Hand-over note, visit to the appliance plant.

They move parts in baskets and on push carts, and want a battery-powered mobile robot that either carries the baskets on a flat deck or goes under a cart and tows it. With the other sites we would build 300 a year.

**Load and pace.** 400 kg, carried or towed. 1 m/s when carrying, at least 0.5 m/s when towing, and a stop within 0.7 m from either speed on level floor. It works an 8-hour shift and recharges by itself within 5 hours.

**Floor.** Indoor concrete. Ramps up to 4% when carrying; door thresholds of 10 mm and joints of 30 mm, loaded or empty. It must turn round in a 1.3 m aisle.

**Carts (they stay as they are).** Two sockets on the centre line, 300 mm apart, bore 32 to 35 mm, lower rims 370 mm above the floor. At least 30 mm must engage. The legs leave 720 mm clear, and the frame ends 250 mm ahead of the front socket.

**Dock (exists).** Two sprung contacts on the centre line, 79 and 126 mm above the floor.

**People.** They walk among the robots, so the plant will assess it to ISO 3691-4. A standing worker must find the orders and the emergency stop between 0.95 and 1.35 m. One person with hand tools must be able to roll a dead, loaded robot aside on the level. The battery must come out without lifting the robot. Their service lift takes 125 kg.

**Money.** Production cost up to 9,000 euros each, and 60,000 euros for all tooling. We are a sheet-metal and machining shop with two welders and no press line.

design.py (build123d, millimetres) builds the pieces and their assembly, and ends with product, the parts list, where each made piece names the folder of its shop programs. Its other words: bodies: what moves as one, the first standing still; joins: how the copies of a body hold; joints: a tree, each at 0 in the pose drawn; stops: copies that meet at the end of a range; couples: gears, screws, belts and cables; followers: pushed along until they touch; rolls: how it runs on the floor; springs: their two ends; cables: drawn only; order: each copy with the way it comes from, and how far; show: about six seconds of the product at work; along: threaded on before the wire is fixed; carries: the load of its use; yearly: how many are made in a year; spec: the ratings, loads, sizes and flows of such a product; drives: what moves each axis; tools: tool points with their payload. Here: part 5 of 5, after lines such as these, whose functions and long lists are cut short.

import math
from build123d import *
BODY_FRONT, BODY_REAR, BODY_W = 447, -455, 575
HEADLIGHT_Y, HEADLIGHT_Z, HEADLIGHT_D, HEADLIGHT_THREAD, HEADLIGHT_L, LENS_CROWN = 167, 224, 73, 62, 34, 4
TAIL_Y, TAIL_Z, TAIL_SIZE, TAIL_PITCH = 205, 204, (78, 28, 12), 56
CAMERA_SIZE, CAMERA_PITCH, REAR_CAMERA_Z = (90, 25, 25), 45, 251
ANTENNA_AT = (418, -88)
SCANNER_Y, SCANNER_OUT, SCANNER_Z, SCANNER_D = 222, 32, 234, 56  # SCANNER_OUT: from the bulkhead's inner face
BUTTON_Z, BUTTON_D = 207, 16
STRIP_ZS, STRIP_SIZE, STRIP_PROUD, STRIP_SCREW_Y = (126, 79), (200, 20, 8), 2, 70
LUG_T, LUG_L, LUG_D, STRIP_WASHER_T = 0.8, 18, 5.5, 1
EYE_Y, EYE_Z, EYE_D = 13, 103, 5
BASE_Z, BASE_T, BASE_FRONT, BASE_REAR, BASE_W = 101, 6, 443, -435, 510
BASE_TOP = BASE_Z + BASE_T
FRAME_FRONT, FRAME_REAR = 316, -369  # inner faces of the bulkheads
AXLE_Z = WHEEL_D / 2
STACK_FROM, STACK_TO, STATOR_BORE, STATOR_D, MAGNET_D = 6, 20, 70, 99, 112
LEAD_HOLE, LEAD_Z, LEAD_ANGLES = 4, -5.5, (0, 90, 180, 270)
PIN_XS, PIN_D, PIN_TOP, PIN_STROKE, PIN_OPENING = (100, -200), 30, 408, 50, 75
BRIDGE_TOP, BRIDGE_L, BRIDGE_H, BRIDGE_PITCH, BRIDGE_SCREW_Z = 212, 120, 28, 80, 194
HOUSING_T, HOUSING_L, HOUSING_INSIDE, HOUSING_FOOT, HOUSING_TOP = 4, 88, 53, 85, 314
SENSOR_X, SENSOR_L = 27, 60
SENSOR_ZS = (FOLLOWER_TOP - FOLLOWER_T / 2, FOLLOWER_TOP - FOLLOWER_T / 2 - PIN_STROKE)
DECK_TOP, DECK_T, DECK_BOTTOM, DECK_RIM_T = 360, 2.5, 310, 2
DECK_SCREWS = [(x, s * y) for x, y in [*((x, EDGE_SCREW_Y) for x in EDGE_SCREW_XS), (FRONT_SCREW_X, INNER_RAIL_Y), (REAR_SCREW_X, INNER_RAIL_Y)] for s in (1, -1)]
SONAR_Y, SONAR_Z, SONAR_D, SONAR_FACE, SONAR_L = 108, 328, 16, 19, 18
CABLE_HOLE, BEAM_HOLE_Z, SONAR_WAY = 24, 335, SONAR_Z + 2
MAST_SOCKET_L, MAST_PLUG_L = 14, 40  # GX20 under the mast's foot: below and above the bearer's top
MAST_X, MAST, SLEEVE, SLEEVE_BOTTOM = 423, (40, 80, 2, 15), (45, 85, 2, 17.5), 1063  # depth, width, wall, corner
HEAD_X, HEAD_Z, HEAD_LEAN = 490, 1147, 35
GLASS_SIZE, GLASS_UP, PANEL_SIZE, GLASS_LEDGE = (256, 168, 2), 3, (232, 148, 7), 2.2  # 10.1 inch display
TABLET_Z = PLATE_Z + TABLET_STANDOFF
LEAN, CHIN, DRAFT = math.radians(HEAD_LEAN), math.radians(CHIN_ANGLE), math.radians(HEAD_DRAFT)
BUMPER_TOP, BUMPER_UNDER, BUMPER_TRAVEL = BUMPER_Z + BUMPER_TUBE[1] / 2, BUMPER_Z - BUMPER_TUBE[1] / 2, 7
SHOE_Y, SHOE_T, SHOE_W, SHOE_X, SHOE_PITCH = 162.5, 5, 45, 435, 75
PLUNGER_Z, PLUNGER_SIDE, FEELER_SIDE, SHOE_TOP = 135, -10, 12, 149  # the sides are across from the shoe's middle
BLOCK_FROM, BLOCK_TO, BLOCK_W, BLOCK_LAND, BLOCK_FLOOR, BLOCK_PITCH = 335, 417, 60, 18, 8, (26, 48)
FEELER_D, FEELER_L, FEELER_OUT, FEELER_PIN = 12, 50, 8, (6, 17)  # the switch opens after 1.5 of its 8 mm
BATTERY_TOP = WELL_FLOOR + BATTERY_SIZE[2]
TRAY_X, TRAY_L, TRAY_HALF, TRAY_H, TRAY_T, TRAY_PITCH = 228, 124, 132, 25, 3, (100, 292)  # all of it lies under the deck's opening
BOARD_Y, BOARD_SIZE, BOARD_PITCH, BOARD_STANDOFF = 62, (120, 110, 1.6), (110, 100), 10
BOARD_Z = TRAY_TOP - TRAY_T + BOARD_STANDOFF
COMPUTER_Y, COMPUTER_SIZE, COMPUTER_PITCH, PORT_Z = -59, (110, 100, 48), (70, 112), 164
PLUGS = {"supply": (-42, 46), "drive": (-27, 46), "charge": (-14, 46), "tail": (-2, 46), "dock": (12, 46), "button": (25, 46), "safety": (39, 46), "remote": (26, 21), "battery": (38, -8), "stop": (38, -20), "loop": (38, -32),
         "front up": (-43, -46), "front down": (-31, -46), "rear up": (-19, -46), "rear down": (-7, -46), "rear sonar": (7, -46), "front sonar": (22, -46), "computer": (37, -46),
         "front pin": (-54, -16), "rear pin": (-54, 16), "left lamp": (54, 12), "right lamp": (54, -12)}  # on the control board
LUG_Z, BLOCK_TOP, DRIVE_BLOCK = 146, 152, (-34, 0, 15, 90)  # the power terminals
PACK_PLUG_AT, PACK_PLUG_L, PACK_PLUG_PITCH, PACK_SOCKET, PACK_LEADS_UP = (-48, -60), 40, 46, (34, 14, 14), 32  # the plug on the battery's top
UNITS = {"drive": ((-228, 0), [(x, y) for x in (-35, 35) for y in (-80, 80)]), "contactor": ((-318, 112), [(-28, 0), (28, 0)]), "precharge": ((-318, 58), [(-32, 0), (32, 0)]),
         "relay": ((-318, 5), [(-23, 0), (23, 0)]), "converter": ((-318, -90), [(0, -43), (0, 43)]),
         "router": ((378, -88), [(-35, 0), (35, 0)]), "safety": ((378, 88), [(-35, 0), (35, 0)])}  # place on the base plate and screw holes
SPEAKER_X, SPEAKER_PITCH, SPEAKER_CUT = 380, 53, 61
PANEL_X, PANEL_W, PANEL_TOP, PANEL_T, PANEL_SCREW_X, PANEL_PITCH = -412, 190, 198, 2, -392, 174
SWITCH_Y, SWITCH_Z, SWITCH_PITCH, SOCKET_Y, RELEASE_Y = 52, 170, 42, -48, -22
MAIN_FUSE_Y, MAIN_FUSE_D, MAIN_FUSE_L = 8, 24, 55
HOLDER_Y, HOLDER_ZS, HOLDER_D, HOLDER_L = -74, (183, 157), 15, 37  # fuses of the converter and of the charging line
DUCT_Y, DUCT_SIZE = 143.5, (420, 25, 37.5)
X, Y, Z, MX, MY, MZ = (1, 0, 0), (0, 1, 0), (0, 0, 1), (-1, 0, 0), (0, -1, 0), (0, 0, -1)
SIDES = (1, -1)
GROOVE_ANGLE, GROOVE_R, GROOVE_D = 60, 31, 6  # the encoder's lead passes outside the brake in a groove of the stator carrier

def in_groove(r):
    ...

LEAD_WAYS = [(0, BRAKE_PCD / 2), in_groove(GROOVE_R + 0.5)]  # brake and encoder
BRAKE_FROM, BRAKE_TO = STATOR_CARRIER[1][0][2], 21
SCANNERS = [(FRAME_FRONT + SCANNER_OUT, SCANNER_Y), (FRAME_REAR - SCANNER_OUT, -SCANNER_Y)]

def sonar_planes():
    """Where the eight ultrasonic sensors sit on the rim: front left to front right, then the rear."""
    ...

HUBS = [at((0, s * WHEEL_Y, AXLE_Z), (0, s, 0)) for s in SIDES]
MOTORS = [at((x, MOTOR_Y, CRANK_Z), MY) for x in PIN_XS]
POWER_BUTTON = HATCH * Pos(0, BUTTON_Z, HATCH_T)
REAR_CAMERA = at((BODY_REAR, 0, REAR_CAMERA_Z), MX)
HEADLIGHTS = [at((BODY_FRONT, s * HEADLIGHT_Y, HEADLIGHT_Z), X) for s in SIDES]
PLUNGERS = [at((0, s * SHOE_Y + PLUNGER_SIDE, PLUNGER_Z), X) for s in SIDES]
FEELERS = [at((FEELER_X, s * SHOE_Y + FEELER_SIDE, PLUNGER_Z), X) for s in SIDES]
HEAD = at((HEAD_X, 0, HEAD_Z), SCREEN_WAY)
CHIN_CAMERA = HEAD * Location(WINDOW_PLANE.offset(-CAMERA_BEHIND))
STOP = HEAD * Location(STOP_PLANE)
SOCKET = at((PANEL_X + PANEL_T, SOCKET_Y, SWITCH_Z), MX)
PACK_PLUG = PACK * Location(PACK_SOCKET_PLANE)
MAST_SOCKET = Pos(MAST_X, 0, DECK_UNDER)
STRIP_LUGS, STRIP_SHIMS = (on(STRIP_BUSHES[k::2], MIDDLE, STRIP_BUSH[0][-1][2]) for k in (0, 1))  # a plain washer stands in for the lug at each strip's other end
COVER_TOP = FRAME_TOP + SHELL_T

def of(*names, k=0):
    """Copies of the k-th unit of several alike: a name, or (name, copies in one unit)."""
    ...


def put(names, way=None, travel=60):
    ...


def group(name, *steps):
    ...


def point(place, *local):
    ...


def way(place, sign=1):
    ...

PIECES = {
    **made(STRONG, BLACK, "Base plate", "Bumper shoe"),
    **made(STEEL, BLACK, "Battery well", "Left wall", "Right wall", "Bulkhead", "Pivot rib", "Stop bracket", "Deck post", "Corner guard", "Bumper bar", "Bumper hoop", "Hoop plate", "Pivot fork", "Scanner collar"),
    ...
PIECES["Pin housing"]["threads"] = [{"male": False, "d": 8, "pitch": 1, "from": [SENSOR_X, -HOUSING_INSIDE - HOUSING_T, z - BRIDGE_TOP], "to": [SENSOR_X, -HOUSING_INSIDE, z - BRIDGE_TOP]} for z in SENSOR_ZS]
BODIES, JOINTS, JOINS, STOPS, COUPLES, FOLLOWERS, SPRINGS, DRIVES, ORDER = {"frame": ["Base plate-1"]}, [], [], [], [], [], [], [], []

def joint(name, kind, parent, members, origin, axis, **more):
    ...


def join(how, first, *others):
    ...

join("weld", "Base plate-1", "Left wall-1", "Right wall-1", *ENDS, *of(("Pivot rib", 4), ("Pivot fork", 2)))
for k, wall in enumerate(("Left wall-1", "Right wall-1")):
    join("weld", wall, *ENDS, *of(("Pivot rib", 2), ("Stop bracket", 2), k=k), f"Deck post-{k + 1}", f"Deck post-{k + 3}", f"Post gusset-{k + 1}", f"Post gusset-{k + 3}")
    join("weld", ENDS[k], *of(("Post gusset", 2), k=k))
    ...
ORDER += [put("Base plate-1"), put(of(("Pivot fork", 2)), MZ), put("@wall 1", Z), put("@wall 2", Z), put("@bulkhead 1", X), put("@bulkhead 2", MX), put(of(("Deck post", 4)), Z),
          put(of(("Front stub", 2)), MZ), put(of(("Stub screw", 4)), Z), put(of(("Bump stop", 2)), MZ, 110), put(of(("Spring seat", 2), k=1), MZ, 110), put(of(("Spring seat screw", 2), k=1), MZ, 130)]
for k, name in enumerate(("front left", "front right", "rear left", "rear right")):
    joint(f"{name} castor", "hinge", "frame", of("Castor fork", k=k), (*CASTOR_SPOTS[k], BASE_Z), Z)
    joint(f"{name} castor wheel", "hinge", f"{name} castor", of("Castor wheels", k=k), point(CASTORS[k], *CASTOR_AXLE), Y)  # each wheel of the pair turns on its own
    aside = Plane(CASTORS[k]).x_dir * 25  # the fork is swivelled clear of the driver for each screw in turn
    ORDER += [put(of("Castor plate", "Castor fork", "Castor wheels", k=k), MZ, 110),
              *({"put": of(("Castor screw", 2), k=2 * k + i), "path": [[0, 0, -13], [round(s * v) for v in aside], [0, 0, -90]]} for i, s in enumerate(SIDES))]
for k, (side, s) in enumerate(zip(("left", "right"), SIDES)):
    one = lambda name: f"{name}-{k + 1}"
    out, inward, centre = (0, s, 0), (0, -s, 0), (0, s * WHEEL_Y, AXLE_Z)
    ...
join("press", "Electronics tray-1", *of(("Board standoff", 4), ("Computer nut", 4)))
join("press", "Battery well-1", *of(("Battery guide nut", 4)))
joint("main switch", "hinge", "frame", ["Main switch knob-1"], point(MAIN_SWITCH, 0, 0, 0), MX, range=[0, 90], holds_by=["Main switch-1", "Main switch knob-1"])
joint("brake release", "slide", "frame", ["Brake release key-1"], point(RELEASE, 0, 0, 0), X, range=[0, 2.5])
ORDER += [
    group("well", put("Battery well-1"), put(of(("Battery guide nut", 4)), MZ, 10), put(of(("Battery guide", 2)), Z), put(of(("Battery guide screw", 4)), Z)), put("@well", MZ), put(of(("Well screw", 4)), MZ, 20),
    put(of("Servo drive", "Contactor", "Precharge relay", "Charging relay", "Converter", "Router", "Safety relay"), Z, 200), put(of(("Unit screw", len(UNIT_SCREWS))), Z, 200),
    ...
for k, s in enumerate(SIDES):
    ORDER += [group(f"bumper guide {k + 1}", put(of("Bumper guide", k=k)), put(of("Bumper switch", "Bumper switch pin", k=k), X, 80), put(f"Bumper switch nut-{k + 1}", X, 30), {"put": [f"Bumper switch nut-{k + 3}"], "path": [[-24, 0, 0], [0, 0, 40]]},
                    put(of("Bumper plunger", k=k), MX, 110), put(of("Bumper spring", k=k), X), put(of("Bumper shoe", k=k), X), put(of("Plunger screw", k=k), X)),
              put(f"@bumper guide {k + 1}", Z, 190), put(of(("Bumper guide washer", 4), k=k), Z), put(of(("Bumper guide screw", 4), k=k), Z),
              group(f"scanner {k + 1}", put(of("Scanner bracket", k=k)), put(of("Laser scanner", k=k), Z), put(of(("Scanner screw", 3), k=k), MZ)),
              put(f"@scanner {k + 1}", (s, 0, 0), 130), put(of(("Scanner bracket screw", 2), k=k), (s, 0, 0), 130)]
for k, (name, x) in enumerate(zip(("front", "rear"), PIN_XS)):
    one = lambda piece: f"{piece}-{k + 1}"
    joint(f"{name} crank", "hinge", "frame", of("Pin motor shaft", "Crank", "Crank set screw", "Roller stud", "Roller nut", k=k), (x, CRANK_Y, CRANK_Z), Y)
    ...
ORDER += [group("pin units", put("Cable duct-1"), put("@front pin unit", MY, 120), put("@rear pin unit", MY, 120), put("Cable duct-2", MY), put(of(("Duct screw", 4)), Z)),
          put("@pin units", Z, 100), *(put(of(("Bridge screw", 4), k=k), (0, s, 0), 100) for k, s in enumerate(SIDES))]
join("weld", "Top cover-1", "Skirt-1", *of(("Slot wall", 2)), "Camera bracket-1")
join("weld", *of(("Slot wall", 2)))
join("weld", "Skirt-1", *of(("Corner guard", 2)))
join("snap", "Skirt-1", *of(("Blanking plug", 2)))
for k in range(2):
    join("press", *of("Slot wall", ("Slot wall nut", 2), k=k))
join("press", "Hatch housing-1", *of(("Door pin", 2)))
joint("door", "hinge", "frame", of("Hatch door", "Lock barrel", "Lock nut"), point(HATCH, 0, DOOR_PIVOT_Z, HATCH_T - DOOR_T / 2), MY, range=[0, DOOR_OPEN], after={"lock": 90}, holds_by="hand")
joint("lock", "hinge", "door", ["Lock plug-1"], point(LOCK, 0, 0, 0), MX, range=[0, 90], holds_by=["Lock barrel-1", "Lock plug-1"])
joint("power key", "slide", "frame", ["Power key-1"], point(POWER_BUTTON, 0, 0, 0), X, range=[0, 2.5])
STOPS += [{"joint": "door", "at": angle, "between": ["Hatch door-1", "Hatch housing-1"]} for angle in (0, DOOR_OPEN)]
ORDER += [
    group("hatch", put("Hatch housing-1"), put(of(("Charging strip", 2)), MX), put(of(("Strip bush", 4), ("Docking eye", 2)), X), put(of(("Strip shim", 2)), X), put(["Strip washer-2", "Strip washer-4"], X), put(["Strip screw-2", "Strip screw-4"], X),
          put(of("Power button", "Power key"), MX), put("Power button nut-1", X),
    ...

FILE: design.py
# The bumper gives way against two springs; its shoes open the switches, then stop on the base plate.
# It stops the robot within its travel only when it creeps forward at 0.08 m/s (towing, 0.05). At speed the head's camera must see what lies under the scanners, and the bumper only ends the drive.
join("weld", "Bumper bar-1", "Bumper hoop-1", "Hoop plate-1")
join("weld", "Bumper hoop-1", "Hoop plate-1")
join("press", "Bumper bar-1", *of(("Bumper plug", 2)))
join("glue", "Bumper bar-1", "Bumper edge-1")
joint("bumper", "slide", "frame", of("Bumper bar", "Bumper edge", "Bumper hoop", "Hoop plate", ("Bumper plug", 2), ("Bumper shoe", 2), ("Shoe screw", 4), ("Shoe spacer", 4), ("Shoe nut", 4), ("Bumper plunger", 2), ("Plunger screw", 2)), (BLOCK_TO, 0, PLUNGER_Z), X, range=[-BUMPER_TRAVEL, 0])  # struck at one end it also swings a degree in its slots
STOPS += [{"joint": "bumper", "at": 0, "between": ["Bumper plunger-1", "Bumper guide-1"]}, {"joint": "bumper", "at": -BUMPER_TRAVEL, "between": ["Bumper shoe-1", "Base plate-1"]}]
SPRINGS += [{"copy": f"Bumper spring-{k + 1}", "from": ["frame", point(place, 0, 0, BLOCK_TO)], "to": ["bumper", point(place, 0, 0, SHOE_X)]} for k, place in enumerate(PLUNGERS)]
for k, side in enumerate(("left", "right")):
    joint(f"{side} bumper switch", "slide", "frame", of("Bumper switch pin", k=k), point(FEELERS[k], 0, 0, 0), X, range=[-FEELER_OUT, 0.5])
    FOLLOWERS.append({"joint": f"{side} bumper switch", "between": of("Bumper switch pin", "Bumper shoe", k=k), "toward": 1})  # its own spring keeps it on the shoe
ORDER += [group("bumper", put("Bumper bar-1"), put("Bumper hoop-1", Z), put("Hoop plate-1", X), put(of(("Bumper plug", 2)), MX), put(of(("Shoe spacer", 4)), Z, 25), put("Bumper edge-1", Z, 30)),
          put("@bumper", X, 130), put(of(("Shoe screw", 4)), MZ), put(of(("Shoe nut", 4)), Z, 15)]

# The deck's frame is screwed to the posts, and its skin to the frame; the skin's threads are tapped in one jig after welding.
# The frame's leads plug into board and computer while the skin is off, and into the first ultrasonic sensors through the slot once it is on.
# All fuses lie behind the hatch. With the mast unplugged at its foot and the skin off, battery, control board, computer and both pin heads lift straight out,
# and the servo drive follows the battery and the rear pin head. Scanners, safety relay, router, bumper switches, contactor and precharge relay need the deck's frame and the shell off too.
for k, beam in enumerate(of(("Cross beam", 2))):
    join("weld", beam, "Left rail-1", "Right rail-1", *of(("Beam lug", 2), ("Wall tab", 2), k=k))
    join("press", beam, beam.replace("Cross beam", "Beam cable bush"))
join("weld", "Cross beam-2", *of(("Tail rail", 2)))
join("weld", "Cross beam-1", "Mast bearer-1", *of(("Bearer rib", 2)))
join("weld", "Mast bearer-1", *of(("Bearer rib", 2)))
join("press", "Cross beam-1", "Mast cable bush-1")
join("glue", "Left rail-1", *of(("Rim pad", 2)))
join("glue", "Right rail-1", *of(("Rim pad", 2), k=1))
join("weld", "Deck plate-1", "Deck rim-1", *of(("Inner rail", 2)))  # the rails with short stitches, and 30 long at each end
join("snap", "Deck rim-1", *of(("Ultrasonic sensor", 8)))
join("press", "Deck plate-1", *of(("Basket stop nut", 2)))
ORDER += [
    group("deck frame", put("Cross beam-1"), put("Left rail-1", Y), put("Right rail-1", MY), put("Cross beam-2", MX), put(of(("Tail rail", 2)), MX), put("Mast bearer-1", X), put(of(("Bearer rib", 2), ("Beam lug", 4), ("Wall tab", 4)), MZ),
          put(of(("Beam cable bush", 2), "Mast cable bush"), X), put("Mast socket-1", Z), put("Mast socket nut-1", MZ), *(put(of(("Rim pad", 2), k=k), (0, s, 0)) for k, s in enumerate(SIDES))),
    put(of(("Post cap", 4)), Z), put("@deck frame", Z, 100), put(of(("Post screw", 4)), Z), *(put(of(("Wall tab screw", 2), k=k), (0, s, 0), 140) for k, s in enumerate(SIDES))]

# The battery is lowered into its well by the handle, and strapped to the pin bridges. It is changed the same way, with the robot on the floor.
for k in range(2):
    join("glue", *of("Battery strap", "Battery pad", k=k))
    ORDER.append(group(f"strap {k + 1}", put(of("Battery strap", k=k)), put(of("Battery pad", k=k), MZ, 70)))
ORDER += [
    put("Battery-1", Z, 320), put("@strap 1", Z, 160), put("@strap 2", Z, 160), put(of(("Strap screw", 4)), Z, 160), put("Battery plug-1", Z, 120), put(of(("Battery plug screw", 2)), Z, 120),
    group("deck", put("Deck plate-1"), put("Deck rim-1", MZ), put(of(("Inner rail", 2)), MZ), put(of(("Basket stop nut", 2)), MZ, 10), *(put(f"Ultrasonic sensor-{k + 1}", way(Location(plane)), 30) for k, plane in enumerate(sonar_planes()))),
    put("@deck", Z, 110), put(of(("Deck screw", len(DECK_SCREWS))), Z), put("Basket stop-1", Z), put(of(("Basket stop screw", 2)), Z), *(put(of(("Deck rim screw", 2), k=k), (0, s, 0)) for k, s in enumerate(SIDES))]

# Mast and head. The head's two leads hang down through the mast to one plug, which is coupled before the mast is set down.
join("weld", "Mast foot-1", "Mast-1", *of(("Gusset", 2)))
join("weld", "Mast-1", *of(("Gusset", 2)))
join("press", "Mast-1", *of(("Mast nut", 4)))
join("weld", "Head plate-1", "Mast sleeve-1")
join("press", "Head shell-1", *of(("Head insert", 4)))  # they are set with heat
join("glue", "Head shell-1", "Touch screen-1", "Sensor window-1")
joint("stop button", "slide", "frame", ["Stop cap-1"], point(STOP, 0, 0, 0), way(STOP, -1), range=[0, 3], holds_by=["Stop button-1", "Stop cap-1"])  # it latches when struck, and a twist frees it
ORDER += [
    group("mast", put("Mast foot-1"), put("Mast-1", Z), put(of(("Gusset", 2)), Z), *({"put": [name], "path": [[5, 0, 0], [0, 0, 90]]} for name in of(("Mast nut", 4)))),
    group("head shell", put("Head shell-1"), put(of(("Head insert", 4)), way(HEAD, -1)), put("Sensor window-1", way(CHIN_CAMERA)),
          put(of("Stop button", "Stop cap"), way(STOP)), put("Stop button nut-1", way(STOP, -1), 25), put("Touch screen-1", way(HEAD))),
    group("head camera", put("Chin bracket-1"), put("Depth camera-2", way(CHIN_CAMERA)), put(of(("Camera screw", 2), k=1), way(CHIN_CAMERA, -1), 20)),
    group("head", put("Head plate-1"), put("Mast sleeve-1", MZ), put("Head back-1", way(HEAD)), put("@head camera", way(HEAD)), put(of(("Chin bracket screw", 2)), way(HEAD)),
          put(of(("Head standoff", 4)), way(HEAD)), put(of(("Standoff screw", 4)), way(HEAD, -1)), put("Screen computer-1", way(HEAD)),
          put(of(("Screen computer screw", 4)), way(HEAD)), put("@head shell", way(HEAD)), put(of(("Head screw", 4)), way(HEAD, -1))),
    group("mast and head", put("@mast"), put("@head", Z, 160), put(of(("Sleeve screw", 4)), MX)),
    put("Mast plug-1", Z), put("@mast and head", Z), put(of(("Foot screw", 4)), Z)]

# ================================================================ harness
# Rails; all are under 60 V, and the frame carries no current
#   48 V, 40 A: battery's plug > main fuse > main switch > contactor > servo drive, back to the battery's minus; 10 mm2. The precharge relay bridges the contactor for a second before it closes.
#   48 V, 7.5 A, charging: upper strip > charging relay > 10 A panel fuse > the battery's charging contact; the socket joins at the fuse; lower strip and socket > minus; 2.5 mm2.
#   24 V, 10 A: main switch > 10 A panel fuse > converter > control board (5 A fuse) and navigation computer; 1.5 mm2.
#     The converter runs only while its remote input is pulled low: by the power button, then by the board, which lets go once the computers have shut down.
#   24 V, 2 A, pin motors: board > an instant output of the safety relay > the two A4988.
#   24 V, 1 A, brakes: a delayed output of the safety relay > a diode > the servo drive's brake outputs.
#     Without power, and with the main switch off, a hand-held 24 V battery with a button feeds them: the charging socket's third contact > a diode for each brake, back to the socket's minus.
#     The charger's plug leaves that contact free. The droop bolts lift a seized wheel.
#   5 V, 0.3 A and 3.3 V, 0.1 A: regulators on the control board.
# Loads
#   Hub motors, 9 A rated and 24 A peak, with brake and encoder: servo drive, one hybrid cable each, through the hollow axle.
#   Pin motors, 1.2 A: two A4988 on the control board. Their four limit switches, PNP: inputs of the board, through dividers.
#   Headlights, tail lights and the charging relay's coil: BC817 transistors on the board. Ultrasonic sensors: two buses of four. Docking eyes, power button: inputs.
#   The battery's gauge reports charge, current and temperature on CAN. The board reads the strips' voltage, and closes the charging relay only on a live dock.
#   Scanners, rear camera, router, loudspeaker, screen computer (and through it the screen and the head's camera): navigation computer.
# Stop circuit
#   Two-channel inputs of the safety relay: the stop button (by the mast's plug, and straight through the board's copper), each bumper switch, each scanner's protective field,
#   the brake release, and the pins' two lower limit switches. These and the board's permit switch 24 V, as the relay's inputs ask.
#   Both tracks of each wheel's encoder, passed on by the drive, give it speed and direction.
#   It allows 1 m/s with both pins down, 0.6 m/s with a pin up and 0.3 m/s in reverse, and switches the scanners' field sets to suit, through their OSSD cables:
#     forward, 1.2 m ahead, enough for a stop down a 4% ramp; reverse, 0.3 m behind; turning, all round; towing, 0.7 m ahead, with the cart's legs beside the body left out.
#     Up to 0.3 m/s the computer may ask for the narrow set, a lane between a cart's legs or through a door; under 0.08 m/s for the dock's, whose rear field ends at the skirt.
#     So the field is clear when the strips touch and when the pins rise; a faster wheel trips the relay.
#   A trip at once cuts the pin motors and opens one of the drive's hard-wired quick stops. With 400 kg on the deck: 1 m/s2, 0.5 m from 1 m/s, at a grip of 0.5.
#   Towing 400 kg: 0.4 m/s2, 0.45 m from 0.6 m/s, at a grip of 0.2 and with all castors down.
#   At standstill, if the speed doesn't fall, or after 1.7 s, it opens the drive's torque-off inputs, the coils of contactor and precharge relay, and the brakes' supply.
#   The contactor's mirror contact must close before a restart. The computers run on.
#   While the brake release is held, the relay feeds the brakes with the torque off; the stop button, the bumper or 0.3 m/s apply them again.
# On the control board each pin-out has a plug series or pin count of its own, and each CAN, RS-485 and serial socket a TVS array.
# Cables end in keyed plugs or ring lugs and are tied every 100 mm; small plugs, lugs, diodes and ties are left off
RED, DULL, GREY, ORANGE = "red plastic", "black rubber", "grey plastic", "orange plastic"
CABLES = []


def cable(d, finish, *corners, body=lambda spot: "frame"):
    """A cable along these corners, each rounded as far as its legs allow, to five diameters at most."""
    spots = [Vector(c) for c in corners]
    legs = [b - a for a, b in zip(spots, spots[1:])]
    ways = [leg.normalized() for leg in legs]
    halves = [0, *(math.tan(math.radians(a.get_angle(b)) / 2) for a, b in zip(ways, ways[1:])), 0]
    through = [(spots[0], ways[0])]
    for k in range(1, len(legs)):
        r = min(5 * d, *(0.97 * legs[i].length / (halves[i] + halves[i + 1]) for i in (k - 1, k)))
        before, after = ways[k - 1], ways[k]
        middle = spots[k] + (after - before).normalized() * r * (math.hypot(1, halves[k]) - 1)
        through += [(spots[k] - before * r * halves[k], before), *[(middle, (before + after).normalized())] * (halves[k] > 0.45), (spots[k] + after * r * halves[k], after)]
    through.append((spots[-1], ways[-1]))
    CABLES.append({"d": d, "finish": finish, "through": [[body(p), [round(v, 2) for v in p], [round(v, 3) for v in w]] for p, w in through]})


def rise(spot, z):
    """From a terminal straight up."""
    return [spot, (*spot[:2], z)]


def plug(name, z):
    return rise((TRAY_X + PLUGS[name][0], BOARD_Y + PLUGS[name][1], BOARD_Z + BOARD_SIZE[2]), z)


def stud(name, x, z):
    return rise((UNITS[name][0][0] + x, UNITS[name][0][1], LUG_Z + 4), z)


def screw_terminal(name, x, y, z):
    return rise((UNITS[name][0][0] + x, UNITS[name][0][1] + y, BLOCK_TOP), z)


def lane(side, column, row):
    """Front to rear through a duct."""
    y, z = side * (DUCT_Y + 6.5 * column), BRIDGE_TOP + 8 + 7 * row
    return [(PIN_XS[0] + 82, y, z), (PIN_XS[1] - 75, y, z)]


def board_lane(name, *where):
    return plug(name, lane(*where)[0][2]) + lane(*where)


def side_port(along, z):
    """Out of the computer's left face, and up."""
    x, y = TRAY_X + along, COMPUTER_Y + COMPUTER_SIZE[1] / 2
    return [(x, y, PORT_Z), (x, y + 19, PORT_Z), (x, y + 19, z)]


def front_port(y, z=PORT_Z):
    return [(TRAY_X + COMPUTER_SIZE[0] / 2, y, z), (FRAME_FRONT + 14, y, z)]


def battery_lead(d, finish, across, y, *rest):
    """From the battery's plug to above the right duct, with slack to lay the plug aside."""
    start = point(PACK_PLUG, across, -9, PACK_LEADS_UP)
    cable(d, finish, start, (start[0], y, start[2]), *rest)


SWITCH_BACK, RELEASE_BACK = PANEL_X + PANEL_T + 32, PANEL_X + 26

HOLDER_BACK, HOLDER_SIDE, FUSE_BACK = PANEL_X + HOLDER_L, PANEL_X + HOLDER_L - 7, PANEL_X + MAIN_FUSE_L  # the fuse holders' end and side contacts
DRIVE_X = UNITS["drive"][0][0] + DRIVE_BLOCK[0]
PACK_LEAD_Z = BATTERY_TOP + PACK_LEADS_UP
battery_lead(6, DULL, -11, -126, (-282, -126, PACK_LEAD_Z), (-282, -14, 270), (-282, -14, 215), *screw_terminal("drive", DRIVE_BLOCK[0], -14, 166)[::-1])
battery_lead(6, RED, -3, -134, (-335, -134, PACK_LEAD_Z), (-335, MAIN_FUSE_Y, 270), (-335, MAIN_FUSE_Y, SWITCH_Z), (FUSE_BACK, MAIN_FUSE_Y, SWITCH_Z))
battery_lead(4, RED, 5, -142, (-346, -142, PACK_LEAD_Z), (-346, -142, HOLDER_ZS[1]), (-346, HOLDER_Y, HOLDER_ZS[1]), (HOLDER_BACK, HOLDER_Y, HOLDER_ZS[1]))
battery_lead(3, GREY, 11, lane(-1, -1, 3)[0][1], (-40, *lane(-1, -1, 3)[0][1:]), (162, *lane(-1, -1, 3)[0][1:]), (185, -137, 250), (284, -100, 250), (284, 20, 250), *plug("battery", 250)[::-1])
cable(6, RED, *rise((FUSE_BACK - 7, MAIN_FUSE_Y, SWITCH_Z + MAIN_FUSE_D / 2), 214), (-330, 40, 214), (-330, 58, 172), (SWITCH_BACK, 58, 172))
cable(6, RED, (SWITCH_BACK, 72, 182), (-350, 72, 182), *stud("contactor", -10, 182)[::-1])
cable(6, RED, *stud("contactor", 10, 174), *screw_terminal("drive", DRIVE_BLOCK[0], 15, 174)[::-1])
for s in SIDES:
    cable(3, RED, *rise((UNITS["contactor"][0][0] + s * 10, UNITS["contactor"][0][1] - 4, LUG_Z + 4), 162), *stud("precharge", s * 16, 162)[::-1])
cable(4, RED, (SWITCH_BACK, 36, 182), (-345, 36, 192), (-345, HOLDER_Y, HOLDER_ZS[0]), (HOLDER_BACK, HOLDER_Y, HOLDER_ZS[0]))
cable(4, RED, *rise((HOLDER_SIDE, HOLDER_Y, HOLDER_ZS[0] + HOLDER_D / 2), 208), *screw_terminal("converter", -20, 0, 208)[::-1])
cable(4, DULL, *screw_terminal("converter", 20, 0, 168), *screw_terminal("drive", DRIVE_BLOCK[0], -22, 168)[::-1])
cable(4, RED, (HOLDER_SIDE, HOLDER_Y + HOLDER_D / 2, HOLDER_ZS[1] - 2), (HOLDER_SIDE, -42, 150), (-335, -25, 168), *stud("relay", 8, 168)[::-1])
cable(4, RED, point(STRIP_LUGS[0], LUG_L, 0, LUG_D / 2), (-448, -108, STRIP_ZS[0]), (-358, -108, 165), *stud("relay", -8, 174)[::-1])
cable(4, DULL, point(STRIP_LUGS[1], LUG_L, 0, LUG_D / 2), (-448, -116, STRIP_ZS[1]), (-443, -116, 144), (-362, -116, 144), (-362, -40, LUG_Z), (DRIVE_X - DRIVE_BLOCK[2] / 2, -40, LUG_Z))
cable(4, RED, point(SOCKET, 0, 0, -12), (HOLDER_SIDE, SOCKET_Y, SWITCH_Z), (HOLDER_SIDE, HOLDER_Y + 5, HOLDER_ZS[1] + 5.5))
cable(4, DULL, (PANEL_X + PANEL_T + 12, SOCKET_Y + 4, SWITCH_Z + 5), (-360, SOCKET_Y + 4, SWITCH_Z + 5), (-310, -32, 152), (DRIVE_X - DRIVE_BLOCK[2] / 2, -32, LUG_Z))
cable(2, ORANGE, (PANEL_X + PANEL_T + 12, SOCKET_Y - 4, SWITCH_Z + 5), (-360, SOCKET_Y - 4, SWITCH_Z + 5), (-310, -36, 160), (DRIVE_X - DRIVE_BLOCK[2] / 2, -36, LUG_Z + 4))  # the hand-held battery's feed to the brakes
cable(3, GREY, *board_lane("remote", -1, 0, 0), *screw_terminal("converter", 14, -4, 220)[::-1])
cable(3, ORANGE, *rise((UNITS["contactor"][0][0] + 2, 96, BASE_TOP + 34), 156), *rise((*UNITS["precharge"][0], BASE_TOP + 26), 156)[::-1])
for x, start, where in ((7, plug("supply", 220), (-1, -1, 0)), (-7, side_port(-32, 220), (-1, 1, 0))):
    cable(5, GREY, *start, *lane(*where), *screw_terminal("converter", x, 0, 220)[::-1])

for hub, side, s in zip(HUBS, ("left", "right"), SIDES):
    arm, splice = f"{side} arm", LEAD_Z - 5
    cable(7, DULL, point(hub, 0, 0, splice), (0, s * 137, AXLE_Z), (-44, s * 137, AXLE_Z - 4), (-125, s * 137, 150), (-190, s * 137, 178), (DRIVE_X, s * 137, 178), *screw_terminal("drive", DRIVE_BLOCK[0], s * 38, 178)[::-1],
          body=lambda spot: arm if spot.X > -30 else "frame")
    for hole, tooth in ((0, 350), (180, 170), (270, 290)):  # the three phases
        corners = ((hole, 1.8, splice), (hole, 1.8, LEAD_Z), (hole, 18, LEAD_Z), (tooth, 40, LEAD_Z), (tooth, 40, STACK_FROM - 2.5))
        cable(1.6, ORANGE, *(point(hub * Rot(0, 0, a), r, 0, z) for a, r, z in corners), body=lambda spot: arm)
    for finish, x, spot, end in ((RED, -0.7, LEAD_WAYS[0], BRAKE_FROM), (GREY, 0.7, in_groove(GROOVE_R + 1.2), BRAKE_TO)):  # brake and encoder
        corners = ((x, 1.5, splice), (x, 1.5, LEAD_Z), (x, 17, LEAD_Z), (*spot, LEAD_Z), (*spot, end))
        cable(1.3, finish, *(point(hub, *c) for c in corners), body=lambda spot: arm)

cable(4, GREY, *board_lane("drive", 1, -1, 0), (-284, 100, 212), (-290, 0, 200), *screw_terminal("drive", DRIVE_BLOCK[0] - 3, -2, 176)[::-1])
cable(3, GREY, *board_lane("charge", 1, 0, 0), *rise((UNITS["relay"][0][0], 16, BASE_TOP + 33), 220)[::-1])
cable(3, GREY, *board_lane("button", 1, 1, 0), (-330, 60, 214), (-395, 0, BUTTON_Z), point(POWER_BUTTON, 0, 0, -26))
cable(4, GREY, *board_lane("dock", 1, 0, 1), (-358, 108, 205), (-440, 108, 140), (-440, EYE_Y + 2, EYE_Z + 1), (BODY_REAR, EYE_Y + 2, EYE_Z + 1))
cable(4, GREY, (BODY_REAR, EYE_Y - 2, EYE_Z - 1), (-440, EYE_Y - 2, EYE_Z - 1), (-440, -EYE_Y - 2.8, EYE_Z), (BODY_REAR, -EYE_Y - 2.8, EYE_Z))
cable(3, DULL, *board_lane("tail", 1, -1, 1), (-345, 114, 226), (-400, 114, 215), (-432, TAIL_Y, TAIL_Z + 2), (BODY_REAR, TAIL_Y, TAIL_Z + 2))
cable(3, DULL, (BODY_REAR, TAIL_Y, TAIL_Z - 2), (-436, TAIL_Y, TAIL_Z - 2), (-436, -TAIL_Y, TAIL_Z - 2), (BODY_REAR, -TAIL_Y, TAIL_Z - 2))
for name, lamp, s in zip(("left lamp", "right lamp"), HEADLIGHTS, SIDES):
    cable(3, DULL, *plug(name, 212), (345, s * 80, 212), point(lamp, 0, 0, -HEADLIGHT_L - 22), point(lamp, 0, 0, -HEADLIGHT_L))

for k, (name, x) in enumerate(zip(("front", "rear"), PIN_XS)):
    front = lane(1, 1 - k, 3)[0]
    cable(4, DULL, point(MOTORS[k], 21, 0, -68), point(MOTORS[k], 42, 0, -68), (x + 58, *front[1:]), front, *plug(f"{name} pin", front[2])[::-1])
    for row, end, z in zip((3, 2), ("up", "down"), SENSOR_ZS):
        front, start = lane(-1, k, row)[0], (x + SENSOR_X, -HOUSING_INSIDE - SENSOR_L, z)
        cable(3, GREY, start, (x + 30, front[1], z), *[(x + 55, *front[1:])] * (row == 3), front, *plug(f"{name} {end}", front[2])[::-1])

SONAR_BACKS = [(Location(plane) * Pos(0, 0, -SONAR_L)).position for plane in sonar_planes()]
SONAR_LOOPS = [(Location(plane) * Pos(-7, 0, -SONAR_L - 17)).position for plane in sonar_planes()]
SONAR_FEEDS = {1: [*plug("front sonar", SONAR_WAY - 10), (245, SONAR_Y, SONAR_WAY - 10), (275, SONAR_Y, SONAR_WAY)],
               5: [*plug("rear sonar", 256), (180, 137, 256), (150, *lane(1, -1, 3)[0][1:]), lane(1, -1, 3)[1], (-295, SONAR_Y, SONAR_WAY)]}  # through the duct, clear of battery and pin heads
for first, feed in SONAR_FEEDS.items():
    cable(3, DULL, *feed, SONAR_BACKS[first] + Vector(0, 0, 2))
    for a in range(first - 1, first + 2):
        cable(3, DULL, SONAR_BACKS[a] - Vector(0, 0, 2), SONAR_LOOPS[a], SONAR_LOOPS[a + 1], SONAR_BACKS[a + 1] - Vector(0, 0, 2))

cable(3, GREY, *side_port(37, PORT_Z)[:1], *plug("computer", PORT_Z)[::-1])
cable(4, GREY, *side_port(-20, 227), *lane(-1, -1, 1), (-345, -40, 232), (-385, -25, 232), point(REAR_CAMERA, 0, 0, -CAMERA_SIZE[2] - 22), point(REAR_CAMERA, 0, 0, -CAMERA_SIZE[2]))
cable(4, GREY, *side_port(-6, 227), *lane(-1, 0, 1), (-345, -108, 212), (SCANNERS[1][0], -108, 212), *rise((*SCANNERS[1], SCANNER_Z), 212)[::-1])
cable(4, GREY, *front_port(-22, 172), (SCANNERS[0][0], 40, 198), *rise((*SCANNERS[0], SCANNER_Z), 198)[::-1])
cable(3, DULL, *front_port(-40), *rise((SPEAKER_X, 0, BASE_Z + 33), PORT_Z)[::-1])
cable(4, GREY, *front_port(UNITS["router"][0][1])[:1], *rise((*UNITS["router"][0], BASE_TOP + 26), PORT_Z)[::-1])
cable(3, DULL, *rise((*ANTENNA_AT, COVER_TOP - 12), 225), *rise((398, -108, BASE_TOP + 26), 175)[::-1])

cable(5, GREY, *plug("safety", 180), *screw_terminal("safety", -20, 20, 180)[::-1])
cable(4, ORANGE, *plug("loop", 174), *screw_terminal("safety", -20, -20, 174)[::-1])
cable(4, ORANGE, *screw_terminal("safety", -20, 0, 234), (300, 110, 234), *lane(1, -1, 2), *rise((UNITS["contactor"][0][0], 128, BASE_TOP + 34), 234)[::-1])
cable(5, ORANGE, *screw_terminal("safety", -10, 10, 240), (300, 120, 240), *lane(1, 0, 2), (-300, 120, 234), (-300, 26, 190), *screw_terminal("drive", DRIVE_BLOCK[0] - 3, 26, 172)[::-1])
cable(4, ORANGE, *rise((SCANNERS[0][0] + 3, SCANNERS[0][1] - 3, SCANNER_Z), 190), *screw_terminal("safety", 0, 28, 190)[::-1])
cable(4, ORANGE, *screw_terminal("safety", -10, -28, 227), (300, -100, 227), *lane(-1, 1, 1), (-345, -116, 204), (SCANNERS[1][0] - 3, -116, 204), *rise((SCANNERS[1][0] - 3, SCANNERS[1][1] + 3, SCANNER_Z), 204)[::-1])
cable(3, ORANGE, *screw_terminal("safety", 8, 14, 231), (300, 125, 231), *lane(1, 1, 2), (-300, 146, 250), (-362, RELEASE_Y, 250), (-362, RELEASE_Y, SWITCH_Z), (RELEASE_BACK, RELEASE_Y, SWITCH_Z))
cable(4, ORANGE, *screw_terminal("safety", -4, 20, 224), (300, 122, 224), *lane(1, 1, 1), (-298, 150, 240), (-310, 110, 241), (-308, 30, 236), (-300, 6, 184), *screw_terminal("drive", DRIVE_BLOCK[0] - 3, 6, 168)[::-1])  # the encoders
cable(4, GREY, *front_port(-55, 172), *screw_terminal("safety", 0, -28, 172)[::-1])
for name, x, z in (("front down", 2, 206), ("rear down", 8, 202)):  # a branch from each lower limit switch's plug
    cable(3, ORANGE, *rise((plug(name, z)[0][0], plug(name, z)[0][1] + 3, BOARD_Z + BOARD_SIZE[2]), z), (250, 30, z), (300, 30, z), *screw_terminal("safety", x, -14, z)[::-1])
for feeler, s in zip(FEELERS, SIDES):
    turn = point(feeler, 0, 0, -FEELER_L - 16)
    cable(4, ORANGE, point(feeler, 0, 0, -FEELER_L), *rise(turn, 180), *screw_terminal("safety", 20, s * 20, 180)[::-1])


def down_the_mast(x, y, depth):
    """From this depth behind the screen, down the mast to its plug."""
    return rise(point(MAST_SOCKET, x, y, MAST_PLUG_L), HEAD_Z + ((HEAD_X - MAST_X - x) * math.cos(LEAN) - depth) / math.sin(LEAN))[::-1]


def under_the_deck(y, x):
    """From the mast's socket through the cross beam."""
    return [*rise(point(MAST_SOCKET, 0, y, -MAST_SOCKET_L), 320), (360, y, BEAM_HOLE_Z), (x, y, BEAM_HOLE_Z)]


cable(5, GREY, *down_the_mast(4, -3, -TABLET_Z))
cable(4, ORANGE, point(STOP, 0, 0, -22), point(STOP, 0, 0, -42), *down_the_mast(-4, 3, 34))
cable(5, GREY, *under_the_deck(-4, 268), (268, -4, 260), *side_port(10, 215)[::-1])
cable(4, ORANGE, *under_the_deck(4, 272), (272, 4, 250), *plug("stop", 215)[::-1])
cable(3, GREY, point(CHIN_CAMERA, 0, 3, -CAMERA_SIZE[2]), point(CHIN_CAMERA, 0, 3, -CAMERA_SIZE[2] - 10), point(HEAD, 0, -44, TABLET_Z + 7), point(HEAD, 0, -28.5, TABLET_Z + 7))
cable(2, GREY, point(HEAD, 0, 0, TABLET_Z + 11.6), point(HEAD, 0, 0, -GLASS_SIZE[2] - PANEL_SIZE[2]))

product = {
    "name": "Factory delivery robot, 400 kg, with towing pins",
    "yearly": 300,
    "pieces": PIECES, "bodies": BODIES, "joins": JOINS, "joints": JOINTS, "stops": STOPS, "couples": COUPLES, "followers": FOLLOWERS, "springs": SPRINGS, "drives": DRIVES, "cables": CABLES, "order": ORDER,
    "rolls": {"along": list(X), "wheels": [["left wheel", "Tyre-1"], ["right wheel", "Tyre-2"], *([f"{name} castor wheel", f"Castor wheels-{k + 1}"] for k, name in enumerate(("front left", "front right", "rear left", "rear right")))]},
    "tools": [{"on": "Deck plate-1", "at": [0, 0, DECK_TOP], "payload_kg": 400}],
    "carries": [{"on": ["Deck plate-1"], "newtons": 3924}],  # spread, on a base that reaches the two inner rails at least
    "show": [{"move": {"front crank": 180, "rear crank": 180}, "seconds": 1.2},
             {"move": {"roll": -500}, "seconds": 1.6},
             {"move": {"front crank": 360, "rear crank": 360}, "seconds": 1.2},
             {"light": True, "seconds": 0.3},
             {"move": {"roll": 300}, "seconds": 2}],
    "spec": {"size": [1017, 646, 1221], "grams": 105000, "volts": 48, "watts": 150, "run_hours": 8,
             "loads": [{"on": f"Tow pin-{k + 1}", "newtons": 800, "way": list(MX), "at": [x, 0, PIN_TOP - 15]} for k, x in enumerate(PIN_XS)],
             "work": [{"drive": f"{name} crank", "by": "motor", "out": f"{name} pin", "travel": PIN_STROKE, "rated": 3000} for name in ("front", "rear")]},
}
